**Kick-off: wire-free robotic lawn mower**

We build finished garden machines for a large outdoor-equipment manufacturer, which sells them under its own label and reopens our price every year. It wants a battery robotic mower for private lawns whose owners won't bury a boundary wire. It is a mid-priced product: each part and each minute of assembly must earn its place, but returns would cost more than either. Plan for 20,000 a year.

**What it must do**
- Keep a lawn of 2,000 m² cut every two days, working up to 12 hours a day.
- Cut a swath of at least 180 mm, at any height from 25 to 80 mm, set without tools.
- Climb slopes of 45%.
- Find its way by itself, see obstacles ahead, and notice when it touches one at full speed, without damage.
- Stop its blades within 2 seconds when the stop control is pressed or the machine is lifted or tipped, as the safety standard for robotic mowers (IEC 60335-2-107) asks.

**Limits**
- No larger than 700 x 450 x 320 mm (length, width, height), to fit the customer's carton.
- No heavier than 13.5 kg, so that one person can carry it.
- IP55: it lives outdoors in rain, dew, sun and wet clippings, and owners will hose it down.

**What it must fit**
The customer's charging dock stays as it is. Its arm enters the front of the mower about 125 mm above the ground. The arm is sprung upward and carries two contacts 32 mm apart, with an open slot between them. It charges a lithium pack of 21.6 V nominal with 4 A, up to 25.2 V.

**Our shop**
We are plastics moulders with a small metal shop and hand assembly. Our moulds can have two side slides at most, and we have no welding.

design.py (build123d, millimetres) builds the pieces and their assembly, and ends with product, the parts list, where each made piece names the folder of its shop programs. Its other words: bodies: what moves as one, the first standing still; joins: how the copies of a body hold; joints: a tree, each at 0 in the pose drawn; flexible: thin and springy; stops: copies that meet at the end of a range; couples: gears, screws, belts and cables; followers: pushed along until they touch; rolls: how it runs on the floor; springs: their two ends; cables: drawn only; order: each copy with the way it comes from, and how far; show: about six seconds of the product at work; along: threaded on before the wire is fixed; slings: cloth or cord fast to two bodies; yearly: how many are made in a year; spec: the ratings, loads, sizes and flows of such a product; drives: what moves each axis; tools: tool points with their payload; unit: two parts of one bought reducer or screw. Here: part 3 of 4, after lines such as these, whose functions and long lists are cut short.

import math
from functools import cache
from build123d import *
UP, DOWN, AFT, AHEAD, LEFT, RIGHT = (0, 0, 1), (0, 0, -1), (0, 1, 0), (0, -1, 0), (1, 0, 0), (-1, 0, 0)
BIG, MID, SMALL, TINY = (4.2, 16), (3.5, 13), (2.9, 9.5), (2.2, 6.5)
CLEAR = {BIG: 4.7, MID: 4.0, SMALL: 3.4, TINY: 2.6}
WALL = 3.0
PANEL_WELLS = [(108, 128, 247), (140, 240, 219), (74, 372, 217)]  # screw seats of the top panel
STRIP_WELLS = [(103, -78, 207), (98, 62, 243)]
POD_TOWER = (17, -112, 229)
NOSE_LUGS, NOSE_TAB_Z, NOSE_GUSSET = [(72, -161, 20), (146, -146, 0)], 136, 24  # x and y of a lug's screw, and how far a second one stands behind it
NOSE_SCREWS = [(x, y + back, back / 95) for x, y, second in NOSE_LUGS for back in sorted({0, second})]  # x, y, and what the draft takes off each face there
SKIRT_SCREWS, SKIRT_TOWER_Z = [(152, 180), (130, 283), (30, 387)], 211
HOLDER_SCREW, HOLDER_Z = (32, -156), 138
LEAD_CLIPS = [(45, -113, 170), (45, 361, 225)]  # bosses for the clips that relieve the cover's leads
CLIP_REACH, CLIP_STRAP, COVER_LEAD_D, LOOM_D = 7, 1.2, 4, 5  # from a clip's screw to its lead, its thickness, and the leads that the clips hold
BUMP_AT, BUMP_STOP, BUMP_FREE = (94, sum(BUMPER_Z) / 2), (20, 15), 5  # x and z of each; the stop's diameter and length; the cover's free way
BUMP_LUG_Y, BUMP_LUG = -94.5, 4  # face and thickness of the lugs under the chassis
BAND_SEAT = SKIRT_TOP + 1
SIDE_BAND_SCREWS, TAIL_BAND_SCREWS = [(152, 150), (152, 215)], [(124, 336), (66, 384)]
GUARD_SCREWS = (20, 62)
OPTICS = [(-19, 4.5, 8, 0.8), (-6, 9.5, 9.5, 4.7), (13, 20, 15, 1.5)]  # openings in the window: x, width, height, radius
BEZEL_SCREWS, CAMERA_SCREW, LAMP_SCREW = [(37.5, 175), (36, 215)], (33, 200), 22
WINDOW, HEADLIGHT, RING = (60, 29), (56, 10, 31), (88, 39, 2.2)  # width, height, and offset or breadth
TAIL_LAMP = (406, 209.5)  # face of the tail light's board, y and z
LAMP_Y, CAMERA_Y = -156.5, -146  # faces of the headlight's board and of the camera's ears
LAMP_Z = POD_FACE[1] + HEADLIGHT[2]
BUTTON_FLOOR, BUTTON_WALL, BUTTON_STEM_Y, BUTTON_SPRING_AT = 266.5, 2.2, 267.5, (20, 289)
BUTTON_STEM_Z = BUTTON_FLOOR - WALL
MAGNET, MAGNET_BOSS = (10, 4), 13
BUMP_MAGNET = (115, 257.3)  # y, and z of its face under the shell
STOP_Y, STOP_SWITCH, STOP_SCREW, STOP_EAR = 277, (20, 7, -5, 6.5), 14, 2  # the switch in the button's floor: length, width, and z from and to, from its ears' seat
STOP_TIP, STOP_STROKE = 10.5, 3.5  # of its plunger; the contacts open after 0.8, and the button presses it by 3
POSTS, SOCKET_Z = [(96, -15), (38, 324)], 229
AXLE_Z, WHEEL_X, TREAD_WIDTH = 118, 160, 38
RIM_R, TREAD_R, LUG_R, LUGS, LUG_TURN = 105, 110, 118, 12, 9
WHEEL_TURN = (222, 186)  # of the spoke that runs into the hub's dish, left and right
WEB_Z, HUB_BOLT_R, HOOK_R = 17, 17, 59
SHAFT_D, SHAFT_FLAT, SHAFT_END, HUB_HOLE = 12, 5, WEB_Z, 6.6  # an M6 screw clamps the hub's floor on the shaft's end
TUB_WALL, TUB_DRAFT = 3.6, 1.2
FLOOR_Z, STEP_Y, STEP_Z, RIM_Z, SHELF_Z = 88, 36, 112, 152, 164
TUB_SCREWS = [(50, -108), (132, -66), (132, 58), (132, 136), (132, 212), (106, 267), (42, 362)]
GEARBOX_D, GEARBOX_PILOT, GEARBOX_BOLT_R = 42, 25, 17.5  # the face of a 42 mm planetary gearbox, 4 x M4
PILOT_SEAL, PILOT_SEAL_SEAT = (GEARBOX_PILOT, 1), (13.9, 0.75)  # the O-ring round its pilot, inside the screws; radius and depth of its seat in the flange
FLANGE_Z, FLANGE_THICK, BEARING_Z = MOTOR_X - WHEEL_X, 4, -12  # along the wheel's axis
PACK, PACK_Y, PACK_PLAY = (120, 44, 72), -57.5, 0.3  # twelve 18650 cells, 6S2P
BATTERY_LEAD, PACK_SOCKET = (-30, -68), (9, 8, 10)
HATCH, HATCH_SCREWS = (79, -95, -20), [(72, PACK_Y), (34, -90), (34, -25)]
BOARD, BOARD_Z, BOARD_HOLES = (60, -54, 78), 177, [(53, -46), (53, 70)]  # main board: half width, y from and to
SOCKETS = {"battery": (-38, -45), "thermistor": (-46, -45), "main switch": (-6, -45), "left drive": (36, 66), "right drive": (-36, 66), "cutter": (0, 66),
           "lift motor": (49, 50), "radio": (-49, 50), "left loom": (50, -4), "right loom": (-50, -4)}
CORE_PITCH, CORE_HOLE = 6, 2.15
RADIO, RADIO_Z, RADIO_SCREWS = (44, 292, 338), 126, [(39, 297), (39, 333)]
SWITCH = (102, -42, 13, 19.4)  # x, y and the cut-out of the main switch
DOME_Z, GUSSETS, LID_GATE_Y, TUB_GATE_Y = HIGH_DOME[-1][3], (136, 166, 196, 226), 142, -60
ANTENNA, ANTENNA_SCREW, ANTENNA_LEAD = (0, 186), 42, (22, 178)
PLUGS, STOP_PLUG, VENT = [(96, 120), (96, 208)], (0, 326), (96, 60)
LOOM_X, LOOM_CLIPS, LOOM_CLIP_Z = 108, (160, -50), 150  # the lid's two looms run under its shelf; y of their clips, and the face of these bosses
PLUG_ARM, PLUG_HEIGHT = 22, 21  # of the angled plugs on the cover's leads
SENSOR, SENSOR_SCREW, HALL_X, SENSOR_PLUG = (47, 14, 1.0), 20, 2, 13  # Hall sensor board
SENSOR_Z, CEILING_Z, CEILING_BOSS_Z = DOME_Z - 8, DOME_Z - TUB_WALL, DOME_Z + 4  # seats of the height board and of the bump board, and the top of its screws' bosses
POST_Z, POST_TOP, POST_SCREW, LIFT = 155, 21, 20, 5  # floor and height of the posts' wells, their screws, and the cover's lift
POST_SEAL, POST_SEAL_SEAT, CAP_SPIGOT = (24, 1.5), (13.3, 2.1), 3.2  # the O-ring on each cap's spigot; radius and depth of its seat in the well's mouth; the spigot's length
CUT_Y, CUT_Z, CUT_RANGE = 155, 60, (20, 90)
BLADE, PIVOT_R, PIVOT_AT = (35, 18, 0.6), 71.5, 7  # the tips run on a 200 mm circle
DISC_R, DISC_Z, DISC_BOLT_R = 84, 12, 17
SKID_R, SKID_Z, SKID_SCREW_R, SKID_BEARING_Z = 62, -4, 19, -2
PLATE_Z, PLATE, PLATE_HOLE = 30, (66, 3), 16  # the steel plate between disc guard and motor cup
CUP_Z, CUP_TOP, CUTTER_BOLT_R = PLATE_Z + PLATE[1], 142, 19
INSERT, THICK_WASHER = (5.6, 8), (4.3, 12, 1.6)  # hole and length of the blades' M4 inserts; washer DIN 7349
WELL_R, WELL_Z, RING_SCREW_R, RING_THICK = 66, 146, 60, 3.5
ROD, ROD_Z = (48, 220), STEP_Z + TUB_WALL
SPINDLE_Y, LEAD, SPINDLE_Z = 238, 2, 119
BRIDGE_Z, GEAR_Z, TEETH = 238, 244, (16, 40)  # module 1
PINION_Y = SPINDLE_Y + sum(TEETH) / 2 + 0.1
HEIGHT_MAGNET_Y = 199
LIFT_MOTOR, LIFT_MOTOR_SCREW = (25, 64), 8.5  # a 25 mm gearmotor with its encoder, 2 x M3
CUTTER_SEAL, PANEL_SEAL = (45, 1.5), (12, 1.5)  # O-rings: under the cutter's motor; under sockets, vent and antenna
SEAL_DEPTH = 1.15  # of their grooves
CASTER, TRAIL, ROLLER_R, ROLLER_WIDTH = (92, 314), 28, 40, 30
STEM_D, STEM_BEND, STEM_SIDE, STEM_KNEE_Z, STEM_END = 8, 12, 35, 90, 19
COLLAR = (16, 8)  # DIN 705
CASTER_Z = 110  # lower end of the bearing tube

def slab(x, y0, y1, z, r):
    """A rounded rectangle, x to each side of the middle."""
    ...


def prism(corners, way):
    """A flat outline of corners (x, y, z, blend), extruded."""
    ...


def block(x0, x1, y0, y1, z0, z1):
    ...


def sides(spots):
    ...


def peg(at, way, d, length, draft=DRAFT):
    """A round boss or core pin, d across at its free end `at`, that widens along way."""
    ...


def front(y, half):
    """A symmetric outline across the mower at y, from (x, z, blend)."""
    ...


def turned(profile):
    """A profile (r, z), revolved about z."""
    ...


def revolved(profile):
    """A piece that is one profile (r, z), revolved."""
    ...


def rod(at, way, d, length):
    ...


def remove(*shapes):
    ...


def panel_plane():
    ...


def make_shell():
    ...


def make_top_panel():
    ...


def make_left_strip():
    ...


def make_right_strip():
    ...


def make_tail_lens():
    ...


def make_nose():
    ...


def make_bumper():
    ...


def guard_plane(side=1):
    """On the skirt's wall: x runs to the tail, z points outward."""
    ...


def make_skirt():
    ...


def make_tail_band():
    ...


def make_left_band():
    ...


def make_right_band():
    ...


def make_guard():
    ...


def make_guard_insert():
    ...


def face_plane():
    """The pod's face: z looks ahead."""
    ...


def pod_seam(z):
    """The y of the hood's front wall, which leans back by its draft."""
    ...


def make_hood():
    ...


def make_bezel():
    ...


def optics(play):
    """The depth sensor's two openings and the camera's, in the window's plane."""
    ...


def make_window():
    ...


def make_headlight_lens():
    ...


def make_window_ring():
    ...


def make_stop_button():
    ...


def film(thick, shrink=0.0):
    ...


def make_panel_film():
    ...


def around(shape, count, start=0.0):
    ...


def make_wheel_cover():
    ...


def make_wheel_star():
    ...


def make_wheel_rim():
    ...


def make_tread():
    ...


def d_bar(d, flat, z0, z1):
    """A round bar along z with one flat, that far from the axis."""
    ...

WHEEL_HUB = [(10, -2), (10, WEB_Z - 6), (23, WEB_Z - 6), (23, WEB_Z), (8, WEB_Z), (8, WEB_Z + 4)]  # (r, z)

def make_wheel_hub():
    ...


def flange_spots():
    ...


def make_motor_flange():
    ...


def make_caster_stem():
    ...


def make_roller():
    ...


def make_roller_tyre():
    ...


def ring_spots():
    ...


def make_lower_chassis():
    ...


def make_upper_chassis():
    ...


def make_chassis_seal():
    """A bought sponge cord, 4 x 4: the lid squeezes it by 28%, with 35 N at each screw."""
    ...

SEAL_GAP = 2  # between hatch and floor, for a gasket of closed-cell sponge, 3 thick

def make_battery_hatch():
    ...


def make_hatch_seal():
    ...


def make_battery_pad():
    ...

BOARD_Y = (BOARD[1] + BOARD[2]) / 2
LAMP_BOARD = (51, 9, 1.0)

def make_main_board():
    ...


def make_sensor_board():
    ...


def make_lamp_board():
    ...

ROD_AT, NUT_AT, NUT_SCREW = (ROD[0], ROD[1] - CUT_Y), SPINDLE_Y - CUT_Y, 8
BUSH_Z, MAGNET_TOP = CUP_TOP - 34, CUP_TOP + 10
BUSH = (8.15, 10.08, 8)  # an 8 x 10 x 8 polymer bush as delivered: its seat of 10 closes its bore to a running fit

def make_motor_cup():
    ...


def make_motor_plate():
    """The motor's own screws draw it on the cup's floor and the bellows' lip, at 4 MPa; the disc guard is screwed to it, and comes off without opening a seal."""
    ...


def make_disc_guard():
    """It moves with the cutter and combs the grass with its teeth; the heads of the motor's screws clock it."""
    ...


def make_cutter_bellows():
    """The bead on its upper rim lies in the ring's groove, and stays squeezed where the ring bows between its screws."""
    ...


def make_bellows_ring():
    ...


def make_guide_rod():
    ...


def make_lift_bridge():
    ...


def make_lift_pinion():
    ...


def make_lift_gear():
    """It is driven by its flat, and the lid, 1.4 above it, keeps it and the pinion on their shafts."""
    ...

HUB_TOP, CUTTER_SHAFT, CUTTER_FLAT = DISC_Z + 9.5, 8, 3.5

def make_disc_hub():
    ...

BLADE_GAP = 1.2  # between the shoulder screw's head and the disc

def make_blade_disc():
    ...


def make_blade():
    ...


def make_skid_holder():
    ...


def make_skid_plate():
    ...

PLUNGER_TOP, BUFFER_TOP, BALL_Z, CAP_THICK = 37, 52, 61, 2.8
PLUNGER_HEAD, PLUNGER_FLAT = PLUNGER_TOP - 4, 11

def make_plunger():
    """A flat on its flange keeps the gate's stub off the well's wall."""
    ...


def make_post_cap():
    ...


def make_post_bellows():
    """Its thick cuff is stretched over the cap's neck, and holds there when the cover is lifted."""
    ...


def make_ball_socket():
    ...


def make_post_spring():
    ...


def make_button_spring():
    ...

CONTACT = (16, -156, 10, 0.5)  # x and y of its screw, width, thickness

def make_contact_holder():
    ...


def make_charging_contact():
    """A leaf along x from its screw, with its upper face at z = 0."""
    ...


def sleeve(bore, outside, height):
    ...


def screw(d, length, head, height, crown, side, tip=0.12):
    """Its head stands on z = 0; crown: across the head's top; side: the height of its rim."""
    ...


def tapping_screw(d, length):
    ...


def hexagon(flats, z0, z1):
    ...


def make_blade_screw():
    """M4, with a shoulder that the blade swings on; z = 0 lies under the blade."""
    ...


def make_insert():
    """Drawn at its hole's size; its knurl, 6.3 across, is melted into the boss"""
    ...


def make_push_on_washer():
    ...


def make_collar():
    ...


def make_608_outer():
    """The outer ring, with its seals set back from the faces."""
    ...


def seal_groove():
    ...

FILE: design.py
def make_panel_socket():
    groove = seal_groove()
    with BuildPart() as socket:
        add([hexagon(17, 0, 3), turned([(0, -11), (3, -11), (3, -8), (6, -8), (6, 1), (4, 1), (4, 10), (0, 10)])])
        remove(groove)
    return socket.part


def make_plug():
    with BuildPart() as plug:
        add([turned([(4, 4), (5.5, 4), (5.5, 13), (4.75, 13), (4.75, PLUG_HEIGHT + 4), (3.75, PLUG_HEIGHT + 5), (0, PLUG_HEIGHT + 5), (0, 10), (4, 10)]),
             peg((PLUG_ARM, 0, PLUG_HEIGHT), RIGHT, 5.5, PLUG_ARM, 3)])
    return plug.part


def make_lock_nut():
    with BuildPart() as nut:
        add(hexagon(18, 0, 6))
        remove(rod((0, 0, -1), UP, 12, 8))
    return nut.part


def make_vent():
    groove = seal_groove()
    with BuildPart() as vent:
        add([hexagon(17, 0, 3), turned([(0, -9), (6, -9), (6, 1), (8, 1), (8, 6.5), (7, 7.5), (0, 7.5)])])
        remove(groove)
    return vent.part


def o_ring(bore, cord):
    with BuildPart() as seal:
        Torus((bore + cord) / 2, cord / 2)
    return seal.part


def make_lip_seal():
    return revolved([(SHAFT_D / 2, 0.8), (7, 0.8), (7, 3.5), (8.3, 3.5), (8.3, 0), (9.5, 0), (9.5, 5), (SHAFT_D / 2 + 0.6, 5), (SHAFT_D / 2, 2)])


def make_stop_switch():
    """It goes into the button's floor from below; z = 0 is the seat of its ears."""
    length, width, foot, top = STOP_SWITCH
    with BuildPart() as switch:
        add([prism(slab(length / 2, -width / 2, width / 2, foot, 0.8), (0, 0, top - foot)), prism(slab(STOP_SCREW + 3, -width / 2, width / 2, -STOP_EAR, 3), (0, 0, STOP_EAR))])
        remove(turned([(0, 0), (2.1, 0), (2.1, STOP_STROKE + 1), (1.55, STOP_STROKE + 1), (1.55, top), (0, top)]), *around(rod((STOP_SCREW, 0, foot), UP, CLEAR[TINY], -foot), 2))
    return switch.part


def make_switch_plunger():
    return revolved([(0, STOP_STROKE), (2, STOP_STROKE), (2, STOP_STROKE + 1), (1.5, STOP_STROKE + 1), (1.5, STOP_TIP - 0.5), (1, STOP_TIP), (0, STOP_TIP)])


def p_clip(d):
    """A P-clip, closed: its screw stands on the origin, and the lead runs along y."""
    r = d / 2 + CLIP_STRAP
    with BuildPart() as clip:
        with BuildSketch(Plane.XZ):
            Polygon((-4, 0), (CLIP_REACH, 0), (CLIP_REACH, 2 * CLIP_STRAP), (-4, 2 * CLIP_STRAP), align=None)
            with Locations((CLIP_REACH, r)):
                Circle(r)
                Circle(d / 2, mode=Mode.SUBTRACT)
        extrude(amount=4, both=True)
        remove(rod((0, 0, -1), UP, CLEAR[SMALL], 5))
    return clip.part


BUMP_TAP = 6.5


def make_bump_stop():
    d, length = BUMP_STOP
    return revolved([(3, 0), (d / 2, 0), (d / 2, length - 1), (d / 2 - 1, length), (0, length), (0, BUMP_TAP), (3, BUMP_TAP)])


def make_main_switch():
    with BuildPart() as switch:
        add([block(-10.5, 10.5, -7.5, 7.5, 0, 2), block(-9.5, 9.5, -6.35, 6.35, -11, 0), block(-3.9, 3.9, -2.4, 2.4, -17.1, -11),
             prism([(-8.3, -5, 2, 0), (8.3, -5, 2, 0), (8.3, -5, 5.1, 0), (-8.3, -5, 3, 0)], (0, 10, 0))])
        for s in (1, -1):  # a spring arm at each end, whose barb catches behind the floor
            remove(block(s * 7.8, s * 8.7, -6.35, 6.35, -9.5, 0), block(s * 8.7, s * 9.5, -6.35, 6.35, -1, 0))
            add(prism([(s * 9.5, -3, -TUB_WALL, 0), (s * 10.2, -3, -TUB_WALL, 0), (s * 9.5, -3, -9, 0)], (0, 6, 0)))
    return switch.part


# The wheel's gearmotor lies along the wheel's axis: ring gear with three planet stages, and behind it the motor with its Hall sensors.
# A liquid gasket beds the flange on the gearbox and round its screws; it isn't drawn
GEARBOX_END, MOTOR_END, FLAT_Z = FLANGE_Z - 54, FLANGE_Z - 105, WHEEL_HUB[0][1] - 1
WHEEL_RATIO = 104


def make_wheel_gearbox():
    r, z = GEARBOX_D / 2, FLANGE_Z
    with BuildPart() as gearbox:
        add(turned([(3, GEARBOX_END), (r, GEARBOX_END), (r, z), (GEARBOX_PILOT / 2, z), (GEARBOX_PILOT / 2, z + 2), (6.03, z + 2), (6.03, z - 14), (17.5, z - 14), (17.5, GEARBOX_END + 4), (3, GEARBOX_END + 4)]))
        remove(*around(rod((GEARBOX_BOLT_R, 0, z), DOWN, 4, 10), 4, 45))
    return gearbox.part


def make_wheel_shaft():
    with BuildPart() as shaft:
        add([turned([(3.5, GEARBOX_END + 4.2), (17, GEARBOX_END + 4.2), (17, FLANGE_Z - 14.1), (SHAFT_D / 2, FLANGE_Z - 14.1), (SHAFT_D / 2, FLAT_Z), (0, FLAT_Z), (0, GEARBOX_END + 15), (3.5, GEARBOX_END + 15)]),
             d_bar(SHAFT_D, SHAFT_FLAT, FLAT_Z, SHAFT_END)])
        remove(rod((0, 0, SHAFT_END), DOWN, 6, 14))
    return shaft.part


def make_wheel_motor():
    r, z = GEARBOX_D / 2, GEARBOX_END
    return revolved([(0, MOTOR_END), (r - 2, MOTOR_END), (r - 1, MOTOR_END + 8), (r, MOTOR_END + 8), (r, z), (2.53, z), (2.53, z - 6), (10.5, z - 6), (10.5, MOTOR_END + 13), (2.53, MOTOR_END + 13), (2.53, MOTOR_END + 6), (0, MOTOR_END + 6)])


def make_wheel_rotor():
    z = GEARBOX_END
    return revolved([(0, MOTOR_END + 6.1), (2.5, MOTOR_END + 6.1), (2.5, MOTOR_END + 13.1), (10, MOTOR_END + 13.1), (10, z - 6.1), (2.5, z - 6.1), (2.5, z + 5), (3.3, z + 5), (3.3, z + 14), (0, z + 14)])


CUTTER_Z, CUTTER_TOP, CUTTER_END = CUP_Z + 4, CUP_Z + 66, SKID_BEARING_Z + 0.3  # a 57 mm motor: pilot 25, 4 x M4 on 38


def make_cutter_motor():
    z, top = CUTTER_Z, CUTTER_TOP
    with BuildPart() as motor:
        add(turned([(0, top), (27, top), (28.5, top - 1.5), (28.5, z), (12.5, z), (12.5, z - 3), (5.03, z - 3), (5.03, z + 10), (14.5, z + 10), (14.5, top - 14), (5.03, top - 14), (5.03, top - 5), (0, top - 5)]))
        remove(*around(rod((CUTTER_BOLT_R, 0, z), UP, 4, 8), 4, 45))
    return motor.part


def make_cutter_rotor():
    z, top = CUTTER_Z, CUTTER_TOP
    with BuildPart() as rotor:
        add(turned([(0, top - 5.1), (5, top - 5.1), (5, top - 14.1), (14, top - 14.1), (14, z + 10.1), (5, z + 10.1), (5, HUB_TOP), (4, HUB_TOP), (4, CUTTER_END + 0.4), (3.6, CUTTER_END), (0, CUTTER_END)]))
        remove(block(CUTTER_FLAT, 5, -5, 5, CUTTER_END - 1, HUB_TOP), rod((0, 0, CUTTER_END), UP, 4, 10))
    return rotor.part


def make_lift_motor():
    d, length = LIFT_MOTOR
    with BuildPart() as motor:
        add(turned([(0, -length), (d / 2 - 0.3, -length), (d / 2 - 0.3, -21), (d / 2, -21), (d / 2, 0), (3.5, 0), (3.5, 2.5), (2.03, 2.5), (2.03, -4), (5, -4), (5, -8), (0, -8)]))
        remove(*around(rod((LIFT_MOTOR_SCREW, 0, 0), DOWN, 3, 5), 2))
    return motor.part


def make_lift_motor_shaft():
    with BuildPart() as shaft:
        add([turned([(0, -7.9), (4.8, -7.9), (4.8, -4.1), (2, -4.1), (2, GEAR_Z - BRIDGE_Z), (0, GEAR_Z - BRIDGE_Z)]), d_bar(4, 1.5, GEAR_Z - BRIDGE_Z, GEAR_Z - BRIDGE_Z + 7)])
    return shaft.part


def make_lead_screw():
    """Tr8x2, with journals for two 625 bearings."""
    with BuildPart() as spindle:
        add([turned([(0, SPINDLE_Z), (2.1, SPINDLE_Z), (2.5, SPINDLE_Z + 0.4), (2.5, SPINDLE_Z + 5), (4, SPINDLE_Z + 5), (4, BRIDGE_Z - 2), (2.5, BRIDGE_Z - 2), (2.5, GEAR_Z), (0, GEAR_Z)]), d_bar(5, 2, GEAR_Z, GEAR_Z + 7)])
    return spindle.part


def make_lead_nut():
    with BuildPart() as nut:
        add([rod((0, 0, 0), DOWN, 22, 3.5) & block(-12, 12, -5.5, 5.5, -4, 0), rod((0, 0, 0), DOWN, 10.2, 13)])
        remove(rod((0, 0, 1), DOWN, 8.06, 15), *around(rod((NUT_SCREW, 0, 1), DOWN, 3, 5), 2))
    return nut.part


BUFFER_TAP = 4.5


def make_buffer():
    """The four let the cover give sideways, at about 6 N a millimetre."""
    z0, z1 = PLUNGER_TOP, BUFFER_TOP
    return revolved([(2, z0), (7.5, z0), (7.5, z1), (2, z1), (2, z1 - BUFFER_TAP), (0, z1 - BUFFER_TAP), (0, z0 + BUFFER_TAP), (2, z0 + BUFFER_TAP)])


def make_ball_stud():
    z = BUFFER_TOP
    with BuildPart() as stud:
        add(turned([(0, z - 4), (2, z - 4), (2, z), (3.4, z), (3.4, z + 0.8), (5.5, z + 0.8), (5.5, z + 2.3), (2.6, z + 2.3), (2.6, BALL_Z), (0, BALL_Z)]))
        with Locations((0, 0, BALL_Z)):
            Sphere(5)
    return stud.part


def make_battery():
    x, y, z = PACK
    with BuildPart() as pack:
        Box(x, y, z, align=(Align.CENTER, Align.CENTER, Align.MIN))
        fillet(pack.edges().filter_by(Axis.Z), 5)
        with Locations((BATTERY_LEAD[0], BATTERY_LEAD[1] - PACK_Y, z)):
            Box(*PACK_SOCKET, align=(Align.CENTER, Align.CENTER, Align.MIN))
    return pack.part


EAR = 2.5


def make_antenna():
    groove = Pos(Vector(*ANTENNA_LEAD) - Vector(*ANTENNA)) * seal_groove()
    with BuildPart() as antenna:
        add([turned([(0, 0), (34, 0), (34, 9), (29, 15), (0, 16)]), prism(slab(ANTENNA_SCREW + 5, -6, 6, 0, 5), (0, 0, EAR))])
        remove(groove, *around(rod((ANTENNA_SCREW, 0, -1), UP, CLEAR[SMALL], 5), 2))
    return antenna.part


def make_radio():
    x, y0, y1 = RADIO
    with BuildPart() as radio:
        add([prism(slab(x, y0, y1, 0, 2), (0, 0, 1.6)), prism(slab(x - 10, y0 + 10, y1 - 3, 1.6, 1), (0, 0, 5))])
        remove(*[rod((x, y, -1), UP, 3.2, 4) for x, y in sides(RADIO_SCREWS)])
    return radio.part


CAMERA = (27, -157, -136, 197, 221)  # half width, y and z from and to


def make_camera():
    half, y0, y1, z0, z1 = CAMERA
    x, z = CAMERA_SCREW
    with BuildPart() as camera:
        add([prism(front(y0, [(half, z0, 2), (half, z1, 2)]), (0, y1 - y0, 0)), prism(front(CAMERA_Y, [(x + 4, z - 3.5, 3), (x + 4, z + 4, 3)]), (0, EAR, 0))])
        extrude(face_plane().offset(-0.5) * optics(0.25), amount=-7.5)
        x_lens = OPTICS[-1][0]
        remove(face_plane() * Pos(x_lens, 0, -0.5) * turned([(3, 0.1), (3, -0.3), (4.5, -1), (5.5, 0.1)]))
        remove(*[rod((x, CAMERA_Y - 1, z), AFT, CLEAR[SMALL], 5) for x, z in sides([CAMERA_SCREW])])
    return camera.part


KEYPAD_THICK = 0.8


def make_keypad():
    return film(KEYPAD_THICK, 1)


# ---------------------------------------------------------------- places

def place(at, way=UP, x_dir=None):
    return Plane(at, x_dir=x_dir, z_dir=way).location


def circle_of(count, r, z, start=0.0, flip=False):
    return [Rot(0, 0, start + 360 / count * k) * place((r, 0, z), DOWN if flip else UP) for k in range(count)]


def on_each(frames, *spots):
    return [frame * spot for frame in frames for spot in spots]


def standing(spots, z, way=UP):
    """Screws to both sides of the middle, with their heads toward way."""
    return [place((x, y, z), way) for x, y in sides(spots)]


SIDE = {1: "left", -1: "right"}
AXLES = [place((s * WHEEL_X, 0, AXLE_Z), (s, 0, 0), AFT) for s in SIDE]
WHEELS = [axle * Rot(0, 0, turn) for axle, turn in zip(AXLES, WHEEL_TURN)]
SWIVELS = [Pos(s * CASTER[0], CASTER[1], 0) for s in SIDE]
ROLLERS = on_each(SWIVELS, place((0, TRAIL, ROLLER_R), LEFT, AFT))
CUTTER = Pos(0, CUT_Y, CUT_Z)
BLADES = on_each([CUTTER], *circle_of(3, PIVOT_R, 0))
WELLS = [place((x, y, POST_Z), UP, AHEAD if y < 0 else (math.copysign(1, x), 0, 0)) for x, y in sides(POSTS)]
SENSORS = [*on_each(WELLS, place((0, 0, -TUB_WALL - 0.2), DOWN, LEFT)), place((0, HEIGHT_MAGNET_Y, SENSOR_Z), DOWN, LEFT), place((0, BUMP_MAGNET[0], CEILING_Z), DOWN, LEFT)]
LAMPS = [place((0, LAMP_Y + LAMP_BOARD[2], LAMP_Z), AHEAD, LEFT), place((0, TAIL_LAMP[0] - LAMP_BOARD[2], TAIL_LAMP[1]), AFT, RIGHT)]
GUARD_PLAY = 0.04
GUARDS = [guard_plane(s).offset(GUARD_PLAY).location for s in SIDE]
FACE, PANEL_AT = face_plane().location, panel_plane().location

PACK_AT = (0, PACK_Y, FLOOR_Z + 3)
CONTACT_Z = HOLDER_Z - WALL
BEARINGS_608 = [*on_each(SWIVELS, Pos(0, 0, CASTER_Z), Pos(0, 0, RIM_Z - 7)), *on_each(ROLLERS, Pos(0, 0, ROLLER_WIDTH / 2 - 7), Pos(0, 0, -ROLLER_WIDTH / 2)),
                CUTTER * Pos(0, 0, SKID_BEARING_Z)]
BEARINGS_625 = [Pos(0, SPINDLE_Y, SPINDLE_Z), Pos(0, SPINDLE_Y, BRIDGE_Z - 2)]
BEARINGS_6801 = on_each(AXLES, Pos(0, 0, BEARING_Z - 5))
PUSH_ONS = on_each(SWIVELS, Pos(0, 0, RIM_Z)) + on_each(ROLLERS, place((0, 0, -ROLLER_WIDTH / 2), DOWN))
COLLARS = on_each(SWIVELS, place((0, 0, CASTER_Z), DOWN, AFT)) + on_each(ROLLERS, Pos(0, 0, ROLLER_WIDTH / 2))
PLUG_SPOTS = [place((x, y, SHELF_Z), UP, AHEAD if y < CUT_Y else AFT) for x, y in [*sides(PLUGS), STOP_PLUG]]
MAGNETS = [*WELLS, Pos(0, *BUMP_MAGNET), place((0, HEIGHT_MAGNET_Y, CUT_Z + MAGNET_TOP), DOWN)]
HUB_END = WHEEL_HUB[-1][1]
BUTTON_STEM, STOP_AT = place((0, BUTTON_STEM_Y, BUTTON_STEM_Z), DOWN), Pos(0, STOP_Y, BUTTON_STEM_Z)
BUMP_STOPS = [place((x, BUMP_LUG_Y, z), AHEAD) for x, z in sides([BUMP_AT])]
CUTTER_WASHERS = on_each([CUTTER], place((0, 0, SKID_BEARING_Z), DOWN), *circle_of(4, CUTTER_BOLT_R, PLATE_Z - 3, flip=True))  # under the disc, and under its guard
COVER_CLIPS = [place(at, DOWN, AHEAD if at[1] < 0 else AFT) for at in sides(LEAD_CLIPS)]
LID_CLIPS = [place((s * (LOOM_X - CLIP_REACH), y, LOOM_CLIP_Z), DOWN, (s, 0, 0)) for y in LOOM_CLIPS for s in SIDE]

# Most of the screws, by what they hold: (piece, places). The machine screws have a locking patch
SCREWS = {
    "left drive": ("Screw 4.2x16", [AXLES[0] * Pos(x, y, FLANGE_Z + FLANGE_THICK) for x, y in flange_spots()]),
    "right drive": ("Screw 4.2x16", [AXLES[1] * Pos(x, y, FLANGE_Z + FLANGE_THICK) for x, y in flange_spots()]),
    "lid": ("Screw 4.2x16", standing(TUB_SCREWS, RIM_Z + 3)),
    "skirt": ("Screw 4.2x16", standing(SKIRT_SCREWS, SKIRT_TOWER_Z - WALL, DOWN)),
    "hatch": ("Screw 3.5x13", standing(HATCH_SCREWS, FLOOR_Z - SEAL_GAP - 3, DOWN)),
    "panels": ("Screw 3.5x13", [place((x, y, z - WALL), DOWN) for x, y, z in sides(PANEL_WELLS + STRIP_WELLS)]),
    "pod": ("Screw 3.5x13", standing([POD_TOWER[:2]], POD_TOWER[2] - WALL, DOWN)),
    "nose": ("Screw 3.5x13", [place((x, y, NOSE_TAB_Z - WALL + less), DOWN) for x, y, less in sides(NOSE_SCREWS)]),
    "bands": ("Screw 3.5x13", standing(SIDE_BAND_SCREWS + TAIL_BAND_SCREWS, BAND_SEAT + WALL)),
    "guards": ("Screw 3.5x13", on_each(GUARDS, *[place((u, 0, -WALL - GUARD_PLAY), DOWN) for u in GUARD_SCREWS])),
    "bellows": ("Screw 2.9x9.5", [Pos(x, y, WELL_Z + RING_THICK) for x, y in ring_spots()]),
    "boards": ("Screw 2.9x9.5", standing(BOARD_HOLES, BOARD_Z + 1.6) + standing(RADIO_SCREWS, RADIO_Z + 1.6)),
    "antenna": ("Screw 2.9x9.5", standing([(ANTENNA_SCREW, ANTENNA[1])], DOME_Z + EAR)),
    "caps": ("Screw 2.9x9.5", on_each(WELLS, *circle_of(2, POST_SCREW, POST_TOP + CAP_THICK))),
    "skid": ("Screw 2.9x9.5", on_each([CUTTER], *circle_of(3, SKID_SCREW_R, SKID_Z - 1.5, flip=True))),
    "sockets": ("Screw 2.9x9.5", standing(POSTS, SOCKET_Z - 2.5, DOWN)),
    "camera": ("Screw 2.9x9.5", [place((x, CAMERA_Y + EAR, z), AFT) for x, z in sides([CAMERA_SCREW])]),
    "bezel": ("Screw 2.9x9.5", [place((x, pod_seam(z) + 2.5, z), AFT) for x, z in sides(BEZEL_SCREWS)]),
    "contacts": ("Screw 2.9x9.5", standing([CONTACT[:2]], CONTACT_Z - CONTACT[3], DOWN)),
    "holder": ("Screw 2.9x9.5", standing([HOLDER_SCREW], CONTACT_Z, DOWN)),
    "button": ("Screw 2.9x9.5", [BUTTON_STEM * Pos(0, 0, 0.8)]),
    "leads": ("Screw 2.9x9.5", on_each(COVER_CLIPS, Pos(0, 0, 2 * CLIP_STRAP))),
    "looms": ("Screw 2.9x9.5", on_each(LID_CLIPS, Pos(0, 0, 2 * CLIP_STRAP))),
    "stop switch": ("Screw 2.2x6.5", on_each([STOP_AT], *circle_of(2, STOP_SCREW, -STOP_EAR, flip=True))),
    "sensors": ("Screw 2.2x6.5", on_each(SENSORS, *circle_of(2, SENSOR_SCREW, SENSOR[2]))),
    "headlight": ("Screw 2.2x6.5", on_each(LAMPS[:1], *circle_of(2, LAMP_SCREW, 0, flip=True))),
    "tail light": ("Screw 2.2x6.5", on_each(LAMPS[1:], *circle_of(2, LAMP_SCREW, 0, flip=True))),
    "left gearbox": ("Cap screw M4x12", on_each(AXLES[:1], *circle_of(4, GEARBOX_BOLT_R, FLANGE_Z + FLANGE_THICK, 45))),
    "right gearbox": ("Cap screw M4x12", on_each(AXLES[1:], *circle_of(4, GEARBOX_BOLT_R, FLANGE_Z + FLANGE_THICK, 45))),
    "bridge": ("Cap screw M4x12", standing([ROD], BRIDGE_Z + 3)),
    "buffers": ("Cap screw M4x8", on_each(WELLS, place((0, 0, PLUNGER_HEAD), DOWN))),
    "cutter motor": ("Cap screw M4x12", on_each([CUTTER], *circle_of(4, CUTTER_BOLT_R, PLATE_Z, 45, True))),
    "disc": ("Button screw M4x8", on_each([CUTTER], *circle_of(3, DISC_BOLT_R, DISC_Z, 60, True))),
    "skid bearing": ("Button screw M4x8", on_each(CUTTER_WASHERS[:1], Pos(0, 0, THICK_WASHER[2]))),
    "disc guard": ("Button screw M4x8", on_each(CUTTER_WASHERS[1:], Pos(0, 0, THICK_WASHER[2]))),
    "bump stops": ("Button screw M6x10", on_each(BUMP_STOPS, place((0, 0, -BUMP_LUG), DOWN))),
    "left wheel": ("Button screw M5x10", on_each(WHEELS[:1], *circle_of(3, HUB_BOLT_R, WEB_Z + 4))),
    "right wheel": ("Button screw M5x10", on_each(WHEELS[1:], *circle_of(3, HUB_BOLT_R, WEB_Z + 4))),
    "lead nut": ("Pan screw M3x6", standing([(NUT_SCREW, SPINDLE_Y)], CUT_Z + CUP_TOP)),
    "lift motor": ("Pan screw M3x6", standing([(LIFT_MOTOR_SCREW, PINION_Y)], BRIDGE_Z + 3)),
}


def screw_places(piece):
    return [spot for name, spots in SCREWS.values() if name == piece for spot in spots]


def screws(*roles):
    """The names of the screws that hold these."""
    count, names = {}, []
    for role, (piece, spots) in SCREWS.items():
        first = count.get(piece, 0)
        count[piece] = first + len(spots)
        names += [f"{piece}-{first + k + 1}" for k in range(len(spots)) if role in roles]
    return names


if __name__ == "__main__":
    big, mid, small, tiny = (tapping_screw(*size) for size in (BIG, MID, SMALL, TINY))
    cap_m4, short_cap_m4, pan_m3 = screw(4, 12, 7, 4, 6.3, 3.6), screw(4, 8, 7, 4, 6.3, 3.6), screw(3, 6, 5.6, 2.4, 3.2, 1.1)
    button_m4, button_m5, button_m6 = screw(4, 8, 7.6, 2.2, 3.6, 0.7), screw(5, 10, 9.5, 2.75, 4.4, 0.9), screw(6, 12, 10.5, 3.3, 5, 1.1)
    short_button_m6, bump_stop, lead_clip, loom_clip = screw(6, 10, 10.5, 3.3, 5, 1.1), make_bump_stop(), p_clip(COVER_LEAD_D), p_clip(LOOM_D)
    washer, thick_washer, push_on, bush = sleeve(4.3, 9, 0.8), sleeve(*THICK_WASHER), make_push_on_washer(), sleeve(*BUSH)
    outer_608, inner_608, outer_625, inner_625 = make_608_outer(), sleeve(8, 12.5, 7), sleeve(8.6, 16, 5), sleeve(5, 8.5, 5)
    outer_6801, inner_6801 = sleeve(15, 21, 5), sleeve(12, 14.9, 5)
    magnet, panel_socket, plug, lock_nut = rod((0, 0, 0), UP, *MAGNET), make_panel_socket(), make_plug(), make_lock_nut()
    collar, set_screw, button_spring = make_collar(), rod((0, 0, 0), DOWN, 4, 4), make_button_spring()
    flange, gearbox, shaft, motor, rotor = make_motor_flange(), make_wheel_gearbox(), make_wheel_shaft(), make_wheel_motor(), make_wheel_rotor()
    motor_seal, panel_seal, lip_seal = o_ring(GEARBOX_D, 2), o_ring(*PANEL_SEAL), make_lip_seal()
    pilot_seal, post_seal = o_ring(*PILOT_SEAL), o_ring(*POST_SEAL)
    hub, rim, tread, wheel_cover, star = make_wheel_hub(), make_wheel_rim(), make_tread(), make_wheel_cover(), make_wheel_star()
    stem, roller, tyre, guide_rod = make_caster_stem(), make_roller(), make_roller_tyre(), make_guide_rod()
    blade, blade_screw, insert = make_blade(), make_blade_screw(), make_insert()
    plunger, post_spring, post_cap, buffer, post_bellows = make_plunger(), make_post_spring(), make_post_cap(), make_buffer(), make_post_bellows()
    ball_stud, socket, sensor_board, lamp_board = make_ball_stud(), make_ball_socket(), make_sensor_board(), make_lamp_board()
    guard, guard_insert, contact = make_guard(), make_guard_insert(), make_charging_contact()
    assembly = Compound(children=[
        Location() * make_lower_chassis(),  # Lower chassis-1
        Location() * make_upper_chassis(),  # Upper chassis-1
        Location() * make_chassis_seal(),  # Chassis seal-1
        Location() * make_battery_hatch(),  # Battery hatch-1
        Pos(0, PACK_AT[1], FLOOR_Z - SEAL_GAP) * make_hatch_seal(),  # Hatch seal-1
        Pos(PACK_AT) * make_battery(),  # Battery-1
        Pos(15, PACK_AT[1], PACK_AT[2] + PACK[2]) * make_battery_pad(),  # Battery pad-1
        Pos(0, BOARD_Y, BOARD_Z) * make_main_board(),  # Main board-1
        Pos(0, 0, RADIO_Z) * make_radio(),  # Radio module-1
        Pos(*ANTENNA, DOME_Z) * make_antenna(),  # Satellite antenna-1
        place((*SWITCH[:2], FLOOR_Z), DOWN, AFT) * make_main_switch(),  # Main switch-1
        Pos(*VENT, SHELF_Z) * make_vent(),  # Vent-1
        *[spot * panel_socket for spot in PLUG_SPOTS],  # Panel socket
        *[spot * plug for spot in PLUG_SPOTS],  # Cable plug
        *[spot * Pos(0, 0, SEAL_DEPTH / 2) * panel_seal for spot in (*PLUG_SPOTS, Pos(*VENT, SHELF_Z), Pos(*ANTENNA_LEAD, DOME_Z))],  # Panel O-ring
        *[Pos(x, y, SHELF_Z - TUB_WALL - 6) * lock_nut for x, y in [*sides(PLUGS), STOP_PLUG, VENT]],  # Lock nut
        *[spot * loom_clip for spot in LID_CLIPS],  # Loom clip
        *[spot * bump_stop for spot in BUMP_STOPS],  # Bump stop
        *[spot * sensor_board for spot in SENSORS],  # Sensor board
        *[spot * flange for spot in AXLES],  # Motor flange
        *[spot * gearbox for spot in AXLES],  # Wheel gearbox
        *[spot * motor for spot in AXLES],  # Wheel motor
        *[spot * rotor for spot in AXLES],  # Wheel motor rotor
        *[spot * shaft for spot in WHEELS],  # Wheel shaft
        *[spot * Pos(0, 0, FLANGE_Z - 1.4) * motor_seal for spot in AXLES],  # Motor O-ring
        *[spot * Pos(0, 0, FLANGE_Z + PILOT_SEAL_SEAT[1] / 2) * pilot_seal for spot in AXLES],  # Pilot O-ring
        *[spot * Pos(0, 0, BEARING_Z) * lip_seal for spot in AXLES],  # Lip seal
        *[spot * outer_6801 for spot in BEARINGS_6801],  # Bearing 6801 outer
        *[spot * inner_6801 for spot in BEARINGS_6801],  # Bearing 6801 inner
        *[spot * hub for spot in WHEELS],  # Wheel hub
        *[spot * Pos(0, 0, HUB_END) * button_m6 for spot in WHEELS],  # Hub screw
        *[spot * rim for spot in WHEELS],  # Wheel rim
        *[spot * Rot(0, 0, LUG_TURN) * tread for spot in WHEELS],  # Tread
        *[spot * wheel_cover for spot in WHEELS],  # Wheel cover
        *[spot * star for spot in WHEELS],  # Wheel star
        *[spot * stem for spot in SWIVELS],  # Caster stem
        *[spot * Rot(turn, 0, 0) * roller for spot, turn in zip(ROLLERS, (0, 180))],  # Roller
        *[spot * tyre for spot in ROLLERS],  # Roller tyre
        *[spot * outer_608 for spot in BEARINGS_608],  # Bearing 608 outer
        *[spot * inner_608 for spot in BEARINGS_608],  # Bearing 608 inner
        *[spot * push_on for spot in PUSH_ONS],  # Push-on washer
        *[spot * collar for spot in COLLARS],  # Collar
        *[spot * place((COLLAR[0] / 2, 0, COLLAR[1] / 2), LEFT) * set_screw for spot in COLLARS],  # Set screw
        *[spot * guide_rod for spot in standing([ROD], ROD_Z)],  # Guide rod
        Location() * make_lift_bridge(),  # Lift bridge-1
        Pos(0, PINION_Y, BRIDGE_Z) * make_lift_motor(),  # Lift motor-1
        Pos(0, PINION_Y, BRIDGE_Z) * make_lift_motor_shaft(),  # Lift motor shaft-1
        Pos(0, PINION_Y, GEAR_Z) * make_lift_pinion(),  # Lift pinion-1
        Pos(0, SPINDLE_Y, GEAR_Z) * Rot(0, 0, 180 / TEETH[1]) * make_lift_gear(),  # Lift gear-1
        Pos(0, SPINDLE_Y, 0) * Rot(0, 0, 180 / TEETH[1]) * make_lead_screw(),  # Lead screw-1
        CUTTER * Pos(0, NUT_AT, CUP_TOP - 3) * make_lead_nut(),  # Lead nut-1
        *[spot * outer_625 for spot in BEARINGS_625],  # Bearing 625 outer
        *[spot * inner_625 for spot in BEARINGS_625],  # Bearing 625 inner
        CUTTER * make_motor_cup(),  # Motor cup-1
        *[CUTTER * Pos(*ROD_AT, z) * bush for z in (BUSH_Z, CUP_TOP - 8)],  # Guide bush
        CUTTER * Pos(0, 0, CUTTER_Z - SEAL_DEPTH / 2) * o_ring(*CUTTER_SEAL),  # Cutter O-ring-1
        CUTTER * make_cutter_motor(),  # Cutter motor-1
        CUTTER * make_cutter_rotor(),  # Cutter rotor-1
        CUTTER * make_motor_plate(),  # Motor plate-1
        CUTTER * make_disc_guard(),  # Disc guard-1
        Pos(0, CUT_Y, 0) * make_cutter_bellows(),  # Cutter bellows-1
        Pos(0, CUT_Y, 0) * make_bellows_ring(),  # Bellows ring-1
        CUTTER * make_disc_hub(),  # Disc hub-1
        CUTTER * make_blade_disc(),  # Blade disc-1
        *[spot * place((0, 0, BLADE_GAP), DOWN) * insert for spot in BLADES],  # Blade insert
        *[spot * blade_screw for spot in BLADES],  # Blade screw
        *[spot * blade for spot in BLADES],  # Blade
        CUTTER * make_skid_holder(),  # Skid holder-1
        CUTTER * Pos(0, 0, SKID_Z - 1.5) * make_skid_plate(),  # Skid plate-1
        *[spot * thick_washer for spot in CUTTER_WASHERS],  # Thick washer M4
        *[spot * plunger for spot in WELLS],  # Plunger
        *[spot * magnet for spot in MAGNETS],  # Magnet
        *[spot * Pos(0, 0, 2.5) * post_spring for spot in WELLS],  # Post spring
        *[spot * post_cap for spot in WELLS],  # Post cap
        *[spot * Pos(0, 0, POST_TOP - POST_SEAL_SEAT[1] / 2) * post_seal for spot in WELLS],  # Post O-ring
        *[spot * buffer for spot in WELLS],  # Rubber buffer
        *[spot * post_bellows for spot in WELLS],  # Post bellows
        *[spot * ball_stud for spot in WELLS],  # Ball stud
        *[spot * socket for spot in WELLS],  # Ball socket
        Location() * make_shell(),  # Shell-1
        Location() * make_top_panel(),  # Top panel-1
        Location() * make_left_strip(),  # Left strip-1
        Location() * make_right_strip(),  # Right strip-1
        PANEL_AT * make_keypad(),  # Keypad-1
        PANEL_AT * Pos(0, 0, KEYPAD_THICK) * make_panel_film(),  # Panel film-1
        Location() * make_stop_button(),  # Stop button-1
        BUTTON_STEM * washer,  # Washer M4-1
        STOP_AT * make_stop_switch(),  # Stop switch-1
        STOP_AT * make_switch_plunger(),  # Switch plunger-1
        *[spot * lead_clip for spot in COVER_CLIPS],  # Lead clip
        *[spot * button_spring for spot in standing([BUTTON_SPRING_AT], BUTTON_FLOOR)],  # Button spring
        Location() * make_tail_lens(),  # Tail lens-1
        *[spot * lamp_board for spot in LAMPS],  # Lamp board
        Location() * make_nose(),  # Nose-1
        Location() * make_bumper(),  # Bumper-1
        Location() * make_contact_holder(),  # Contact holder-1
        *[place((x, y, CONTACT_Z), UP, AFT) * contact for x, y in sides([CONTACT[:2]])],  # Charging contact
        Location() * make_skirt(),  # Skirt-1
        Location() * make_tail_band(),  # Tail band-1
        Location() * make_left_band(),  # Left band-1
        Location() * make_right_band(),  # Right band-1
        *[spot * guard for spot in GUARDS],  # Guard
        *[spot * guard_insert for spot in GUARDS],  # Guard insert
        Location() * make_hood(),  # Hood-1
        Location() * make_bezel(),  # Bezel-1
        Location() * make_camera(),  # Camera-1
        FACE * Pos(0, 0, -1.2) * make_window(),  # Window-1
        FACE * Pos(0, HEADLIGHT[2], -1.2) * make_headlight_lens(),  # Headlight lens-1
        FACE * make_window_ring(),  # Window ring-1
        *[spot * big for spot in screw_places("Screw 4.2x16")],  # Screw 4.2x16
        *[spot * mid for spot in screw_places("Screw 3.5x13")],  # Screw 3.5x13
        *[spot * small for spot in screw_places("Screw 2.9x9.5")],  # Screw 2.9x9.5
        *[spot * tiny for spot in screw_places("Screw 2.2x6.5")],  # Screw 2.2x6.5
        *[spot * cap_m4 for spot in screw_places("Cap screw M4x12")],  # Cap screw M4x12
        *[spot * short_cap_m4 for spot in screw_places("Cap screw M4x8")],  # Cap screw M4x8
        *[spot * button_m4 for spot in screw_places("Button screw M4x8")],  # Button screw M4x8
        *[spot * button_m5 for spot in screw_places("Button screw M5x10")],  # Button screw M5x10
        *[spot * short_button_m6 for spot in screw_places("Button screw M6x10")],  # Button screw M6x10
        *[spot * pan_m3 for spot in screw_places("Pan screw M3x6")],  # Pan screw M3x6
    ])


# ---------------------------------------------------------------- the product

def copies(piece, *numbers):
    return [f"{piece}-{n}" for n in numbers]


def each(n, *pieces):
    return [f"{piece}-{n}" for piece in pieces]


def made(material, finish, *names):
    return {name: {"folder": name.lower().replace(" ", "_"), "material": material, "finish": finish} for name in names}


def unit(name, material, finish, grams, *threads):
    return {"bought": name, "material": material, "finish": finish, "grams": grams, **({"threads": list(threads)} if threads else {})}


def thread(d, pitch, at, z, male=False):
    return {"male": male, "d": d, "pitch": pitch, "from": list(at), "to": [*at[:2], z]}


def tapped(count, r, start, d, pitch, z0, z1):
    return [thread(d, pitch, tuple(spot.position), z1) for spot in circle_of(count, r, z0, start)]


def spot_of(frame, *at):
    return list((frame * Pos(*at)).position)


def hinge(name, on, at, axis, **more):
    return {"name": name, "type": "hinge", "on": on, "moves": name, "at": list(at), "axis": list(axis), **more}


def put(names, way=None, travel=30):
    return {"put": [names] if isinstance(names, str) else names, **({"from": list(way), "travel": travel} if way else {})}


def group(name, way, travel, *steps):
    """Built aside, and then put in as one."""
    return [{"group": name, "steps": list(steps)}, put("@" + name, way, travel)]


def cable(d, *corners, finish="black rubber"):
    """A lead along straights through corners (x, y, z, and the body if it isn't the chassis), rounded to about 4 diameters."""
    points, bodies = [Vector(*c[:3]) for c in corners], [c[3] if len(c) > 3 else "chassis" for c in corners]
    ways = [(b - a).normalized() for a, b in zip(points, points[1:])]
    through = [(bodies[0], points[0], ways[0])]
    for body, p, before, after in zip(bodies[1:], points[1:], ways, ways[1:]):
        reach = 3.9 * d * math.tan(math.radians(before.get_angle(after)) / 2)
        through += [(body, p - before * reach, before), (body, p + after * reach, after)]
    through.append((bodies[-1], points[-1], ways[-1]))
    through = [a for a, b in zip(through, [*through[1:], None]) if not b or (b[1] - a[1]).dot(a[2]) > 0.8]
    return {"d": d, "finish": finish, "through": [[body, [round(v, 2) for v in p], [round(v, 3) for v in way]] for body, p, way in through]}


def coiled(d, corner, before, after, aside, turns):
    """The corners of a lead that makes whole turns where it bends from one way into another; each turn lies further aside, and gives 25 diameters when pulled."""
    back, on = Vector(before) * -7.8 * d, Vector(after) * 7.8 * d
    return [tuple(Vector(corner) + (Vector(), on, on + back, back)[k % 4] + Vector(aside) * (d + 0.6) * k / 4) for k in range(4 * turns + 1)]


SOCKET_TOP, RISER_X = BOARD_Z + 1.6, 69
LANE_Z = LOOM_CLIP_Z - CLIP_STRAP - LOOM_D / 2
BRANCHES, LOOM_TURN_Y = (225, 174, 86, 8), -76  # y of each loom's branches, and of its loop


def to_board(socket, y=None):
    """Up beside the main board at y, over its edge and down into a socket."""
    x, at = SOCKETS[socket]
    riser = (math.copysign(RISER_X, x), y or at)
    return [(*riser, LANE_Z), (*riser, SOCKET_TOP + 22), (x, at, SOCKET_TOP + 22), (x, at, SOCKET_TOP)]


def to_loom(s, branch):
    """Where a lead runs into the loom on its side."""
    return s * LOOM_X, BRANCHES[branch], LANE_Z


def from_sensor(k, drop=14):
    x, y, z = spot_of(SENSORS[k], SENSOR_PLUG, 0, SENSOR[2])
    return [(x, y, z), (x, y, z - drop)]


def from_socket(k):
    return [tuple(spot_of(PLUG_SPOTS[k], 0, 0, z)) for z in (-11, -29)]


def into_plug(k, run):
    return [tuple(spot_of(PLUG_SPOTS[k], PLUG_ARM + out, 0, PLUG_HEIGHT)) for out in (run, 0)]


def on_cover(*corners):
    return [(*c, "cover") for c in corners]


def through_clip(k, *places):
    """Corners on the line of one of the cover's clips, by their x."""
    _, y, z = spot_of(COVER_CLIPS[k], CLIP_REACH, 0, CLIP_STRAP + COVER_LEAD_D / 2)
    return on_cover(*[(x, y, z) for x in places])


def front_lead(k, s):
    """Through its clip, aft between post and wheel, and with one coil to its plug."""
    return [*through_clip(k, s * 80), (s * 128, -84, 178), *coiled(COVER_LEAD_D, (s * 128, 62, 180.4), AFT, (-s, 0, 0), UP, 1), *into_plug(k, 36)]


def rear_lead(k, s):
    """Through its clip, forward beside the post, and with two coils to its plug."""
    corner = through_clip(k, s * 60)
    z = corner[0][2]
    return [*corner, (s * 86.8, 334, z), *coiled(COVER_LEAD_D, (s * 86.8, 280, z), AHEAD, DOWN, (s, 0, 0), 2), *into_plug(k, 50)]


def battery_core(k, x, y):
    """From the pack's plug in a loop, so that the pack is unplugged outside its bay."""
    start, z = (BATTERY_LEAD[0] + 3 - 3 * k, BATTERY_LEAD[1]), 184 + 3.2 * k
    return [(*start, PACK_AT[2] + PACK[2] + PACK_SOCKET[2]), (*start, z), (32, -80, z), (32, -58, z), (x + 14, -58, z + 6), (x, y, z + 6), (x, y, SOCKET_TOP)]


def switch_core(t):
    (x, y), start, riser = SOCKETS["main switch"], (SWITCH[0], SWITCH[1] + 2 * t), (BOARD[0] + 3.5, 2 * t - 25)
    end = (x - t * CORE_PITCH / 2, y)
    return [(*start, FLOOR_Z + 17.1), (*start, 132), (*riser, 132), (*riser, 198 + 1.5 * t), (*end, 198 + 1.5 * t), (*end, SOCKET_TOP)]


GREY, DARK, BLACK, RED = "#5d6165 plastic", "#3a3c3f plastic", "#1d1d1f plastic", "#e5303a plastic"
GEARMOTOR = "brushless planetary gear motor 42 mm, 24 V 25 W, gearbox 104:1, with Hall sensors"
CUTTER_MOTOR = "brushless motor 57 mm, 24 V 75 W, 4000 rpm, with Hall sensors and sealed bearings"
SNAP_SWITCH = "sealed snap switch with two positively opening break contacts and lead, IP67, 30 V 1 A"
LIFT_GEARMOTOR, LEAD_SCREW = "DC gear motor 25 mm, 24 V 3 W, 250 rpm, with Hall encoder", "lead screw Tr8x2 with flanged nut"
BLADE_NUMBERS, POST_NUMBERS, PLUG_NUMBERS = (1, 2, 3), (1, 2, 3, 4), (1, 2, 3, 4, 5)
LOW, HIGH = (height - CUT_Z for height in CUT_RANGE)

product = {
    "name": "Robotic lawn mower",
    "yearly": 20000,
    "pieces": {
        **made("ASA", GREY, "Shell", "Nose", "Skirt", "Left band", "Right band", "Hood", "Wheel cover"),
        **made("ASA", RED, "Top panel", "Left strip", "Right strip", "Stop button", "Wheel star", "Guard insert", "Window ring"),
        **made("ASA", "silver paint", "Tail band"),
        **made("ASA", DARK, "Guard", "Bezel", "Contact holder"),
        **made("PC", "#2a1d1c plastic", "Window"),
        **made("PC", "#f2f2f0 plastic", "Headlight lens", "Tail lens"),
        **made("PC", BLACK, "Panel film"),
        **made("TPE", "black rubber", "Bumper", "Tread", "Roller tyre"),
        **made("ASA", BLACK, "Battery hatch"),
        **made("TPU", BLACK, "Ball socket"),
        **made("PP-GF30", BLACK, "Lower chassis", "Upper chassis", "Disc guard", "Wheel rim", "Roller"),
        **made("PA6-GF30", BLACK, "Motor cup", "Bellows ring", "Lift bridge", "Blade disc", "Skid holder"),
        **made("acetal (POM)", "white plastic", "Lift gear", "Post cap"),
        **made("PA6", "white plastic", "Lift pinion", "Plunger"),
        **made("rubber EPDM", "black rubber", "Cutter bellows", "Post bellows"),
        **made("foam", "black foam", "Battery pad", "Hatch seal"),
        **made("aluminium A380", "aluminium", "Motor flange"),
        **made("aluminium 5052-H32", "aluminium", "Skid plate"),
        **made("steel DC01", "zinc steel", "Motor plate"),
        **made("sintered steel", "zinc steel", "Wheel hub", "Disc hub"),
        **made("stainless steel 304", "stainless steel", "Caster stem", "Post spring", "Button spring"),
        **made("hardened shaft steel", "steel", "Guide rod"),
        **made("stainless steel 420", "stainless steel", "Blade"),
        **made("phosphor bronze", "nickel", "Charging contact"),
        **made("FR4", "green plastic", "Main board", "Sensor board", "Lamp board"),
        "Wheel gearbox": unit(GEARMOTOR, "steel", "steel", 250, *tapped(4, GEARBOX_BOLT_R, 45, 4, 0.7, FLANGE_Z, FLANGE_Z - 10)),
        "Wheel shaft": unit(GEARMOTOR, "steel", "steel", 200, thread(6, 1, (0, 0, SHAFT_END), SHAFT_END - 14)),
        "Wheel motor": unit(GEARMOTOR, "steel", "blackened steel", 250),
        "Wheel motor rotor": unit(GEARMOTOR, "steel", "steel", 75),
        "Cutter motor": unit(CUTTER_MOTOR, "steel", "blackened steel", 560, *tapped(4, CUTTER_BOLT_R, 45, 4, 0.7, CUTTER_Z, CUTTER_Z + 8)),
        "Cutter rotor": unit(CUTTER_MOTOR, "steel", "steel", 190, thread(4, 0.7, (0, 0, CUTTER_END), CUTTER_END + 10)),
        "Lift motor": unit(LIFT_GEARMOTOR, "steel", "steel", 98, *tapped(2, LIFT_MOTOR_SCREW, 0, 3, 0.5, 0, -5)),
        "Lift motor shaft": unit(LIFT_GEARMOTOR, "steel", "steel", 4),
        "Lead screw": unit(LEAD_SCREW, "stainless steel 304", "stainless steel", 42),
        "Lead nut": unit(LEAD_SCREW, "brass", "brass", 8, *tapped(2, NUT_SCREW, 0, 3, 0.5, 0, -3.5)),
        "Battery": unit("lithium-ion battery 21.6 V 4 Ah 20 A, 6S2P 18650, with protection board, thermistor and keyed socket", "ABS", "blue plastic", 660),
        "Radio module": unit("RTK satellite receiver and LoRa, 4G, Wi-Fi and Bluetooth module, 5 V 2.5 W", "FR4", "green plastic", 45),
        "Satellite antenna": unit("combined antenna, active multi-band GNSS and wideband LoRa, 4G and Wi-Fi, IP67, 3.3 V", "ASA", BLACK, 110),
        "Camera": unit("sealed vision module with camera, depth sensor and lamp output, 5 V 3 W", "aluminium", "#6b6262 plastic", 60),
        "Keypad": unit("self-adhesive membrane keypad, 4 keys, 3.3 V", "PET", BLACK, 7),
        "Main switch": unit("sealed rocker switch 19x13 with panel gasket, IP67, 24 V 16 A", "PA6", BLACK, 6),
        "Stop switch": unit(SNAP_SWITCH, "PA6", BLACK, 3),
        "Switch plunger": unit(SNAP_SWITCH, "acetal (POM)", RED, 0.1),
        "Lead clip": unit(f"nylon P-clip for a {COVER_LEAD_D} mm cable", "PA6", BLACK, 0.4),
        "Loom clip": unit(f"nylon P-clip for a {LOOM_D} mm cable", "PA6", BLACK, 0.5),
        "Chassis seal": unit("closed-cell EPDM sponge seal 4x4, endless", "foam", "black foam", 8),
        "Panel socket": unit("M8 panel socket with M12x1.5 mounting thread, IP67, 5 pins, 30 V 4 A", "brass", "nickel", 9, thread(12, 1.5, (0, 0, 0), -8, True), thread(8, 1, (0, 0, 10), 3, True)),
        "Cable plug": unit("angled M8 plug with coupling nut, IP67, 5 pins, 30 V 4 A", "TPU", BLACK, 7, thread(8, 1, (0, 0, 4), 10)),
        "Collar": unit("shaft collar DIN 705 A 8", "stainless steel 304", "stainless steel", 9, {"male": False, "d": 4, "pitch": 0.7, "from": [COLLAR[0] / 2, 0, COLLAR[1] / 2], "to": [STEM_D / 2, 0, COLLAR[1] / 2]}),
        "Vent": unit("membrane vent M12x1.5", "PA6", BLACK, 3, thread(12, 1.5, (0, 0, 0), -9, True)),
        **{f"Bearing {size} {ring}": unit(f"sealed ball bearing {size}-2RS", "steel", "steel", grams)
           for size, ring, grams in ((608, "outer", 9), (608, "inner", 3), (625, "outer", 3.8), (625, "inner", 1.2))},
        "Lip seal": unit("shaft lip seal 12x19x5", "rubber NBR", "black rubber", 2),
        "Guide bush": unit("polymer plain bush 8x10x8", "acetal (POM)", DARK, 0.3),
        "Push-on washer": unit("push-on retaining washer for an 8 mm shaft", "stainless spring steel 301", "stainless steel", 0.5) | {"flexible": True},
        "Thick washer M4": unit("thick washer DIN 7349, 4.3x12x1.6", "stainless steel 304", "stainless steel", 1.2),
        "Blade insert": unit("knurled brass heat-set insert M4, 8 long, for a 5.6 mm hole", "brass", "brass", 1, thread(4, 0.7, (0, 0, 0), -INSERT[1])),
        "Bump stop": unit("rubber bump stop 20x15, 60 Shore A, M6 female", "rubber NR", "black rubber", 11, thread(6, 1, (0, 0, 0), BUMP_TAP)),
        "Blade screw": unit("mower blade shoulder screw M4x6", "stainless steel 304", "stainless steel", 2.2, thread(4, 0.7, (0, 0, BLADE_GAP), BLADE_GAP + 6, True)),
        "Rubber buffer": unit("rubber buffer 15x15, 45 Shore A, M4 female at both ends", "rubber NR", "black rubber", 7,
                              thread(4, 0.7, (0, 0, PLUNGER_TOP), PLUNGER_TOP + BUFFER_TAP), thread(4, 0.7, (0, 0, BUFFER_TOP), BUFFER_TOP - BUFFER_TAP)),
        "Ball stud": unit("ball stud 10 mm, M4", "stainless steel 304", "stainless steel", 6.4, thread(4, 0.7, (0, 0, BUFFER_TOP), BUFFER_TOP - 4, True)),
        **{name: {"bought": size} for name, size in {
            "Lock nut": "ISO4035 M12x1.5", "Motor O-ring": "ORING 42x2", "Cutter O-ring": "ORING 45x1.5", "Panel O-ring": "ORING 12x1.5", "Magnet": "MAGNET 10x4",
            "Pilot O-ring": "ORING 25x1", "Post O-ring": "ORING 24x1.5",
            "Bearing 6801 outer": "BEARING 6801", "Bearing 6801 inner": "BEARING 6801", "Pan screw M3x6": "ISO7045 M3x6",
            "Screw 4.2x16": "TAPPING 4.2x16", "Screw 3.5x13": "TAPPING 3.5x13", "Screw 2.9x9.5": "TAPPING 2.9x9.5", "Screw 2.2x6.5": "TAPPING 2.2x6.5"}.items()},

        **{name: {"bought": size, "material": "stainless steel 304", "finish": "stainless steel"} for name, size in {
            "Cap screw M4x12": "ISO4762 M4x12", "Cap screw M4x8": "ISO4762 M4x8", "Button screw M4x8": "ISO7380 M4x8", "Button screw M5x10": "ISO7380 M5x10",
            "Button screw M6x10": "ISO7380 M6x10", "Hub screw": "ISO7380 M6x12", "Set screw": "ISO4026 M4x4", "Washer M4": "ISO7089 M4"}.items()},
    },
    "bodies": {
        "chassis": ["Lower chassis-1"],
        **{name: names for n, side in enumerate(SIDE.values(), 1) for name, names in {
            f"{side} wheel": each(n, "Wheel shaft", "Bearing 6801 inner", "Wheel hub", "Hub screw", "Wheel rim", "Tread", "Wheel cover", "Wheel star") + screws(f"{side} wheel"),
            f"{side} rotor": each(n, "Wheel motor rotor"),
            f"{side} swivel": each(n, "Caster stem") + copies("Bearing 608 inner", 2 * n - 1, 2 * n, 2 * n + 3, 2 * n + 4)
                              + [name for k in (n, n + 2) for name in each(k, "Collar", "Set screw", "Push-on washer")],
            f"{side} roller": each(n, "Roller", "Roller tyre") + copies("Bearing 608 outer", 2 * n + 3, 2 * n + 4)}.items()},
        "carriage": each(1, "Motor cup", "Cutter O-ring", "Cutter motor", "Motor plate", "Disc guard", "Lead nut") + copies("Guide bush", 1, 2) + copies("Thick washer M4", 2, 3, 4, 5)
                    + ["Magnet-6"] + screws("cutter motor", "disc guard", "lead nut"),
        "lead screw": each(1, "Lead screw", "Lift gear") + copies("Bearing 625 inner", 1, 2),
        "lift pinion": each(1, "Lift motor shaft", "Lift pinion"),
        "disc": each(1, "Cutter rotor", "Disc hub", "Blade disc", "Thick washer M4") + ["Bearing 608 inner-9"] + screws("disc", "skid bearing")
                + [name for n in BLADE_NUMBERS for name in each(n, "Blade insert", "Blade screw")],
        **{f"blade {n}": each(n, "Blade") for n in BLADE_NUMBERS},
        "skid plate": each(1, "Skid holder", "Skid plate") + ["Bearing 608 outer-9"] + screws("skid"),
        "cover": each(1, "Shell", "Top panel", "Left strip", "Right strip", "Keypad", "Panel film", "Tail lens", "Nose", "Bumper", "Contact holder", "Skirt", "Tail band",
                      "Left band", "Right band", "Hood", "Bezel", "Camera", "Window", "Headlight lens", "Window ring", "Stop switch")
                 + [name for n in (1, 2) for name in each(n, "Lamp board", "Charging contact", "Guard", "Guard insert")]
                 + [name for n in POST_NUMBERS for name in each(n, "Plunger", "Magnet", "Rubber buffer", "Ball stud", "Ball socket", "Lead clip")] + ["Magnet-5"]
                 + screws("skirt", "panels", "pod", "nose", "bands", "guards", "sockets", "camera", "bezel", "contacts", "holder", "headlight", "tail light", "buffers", "stop switch", "leads"),
        "stop button": ["Stop button-1", "Button spring-1", "Button spring-2", "Washer M4-1", *screws("button")],
        "stop plunger": ["Switch plunger-1"],
    },
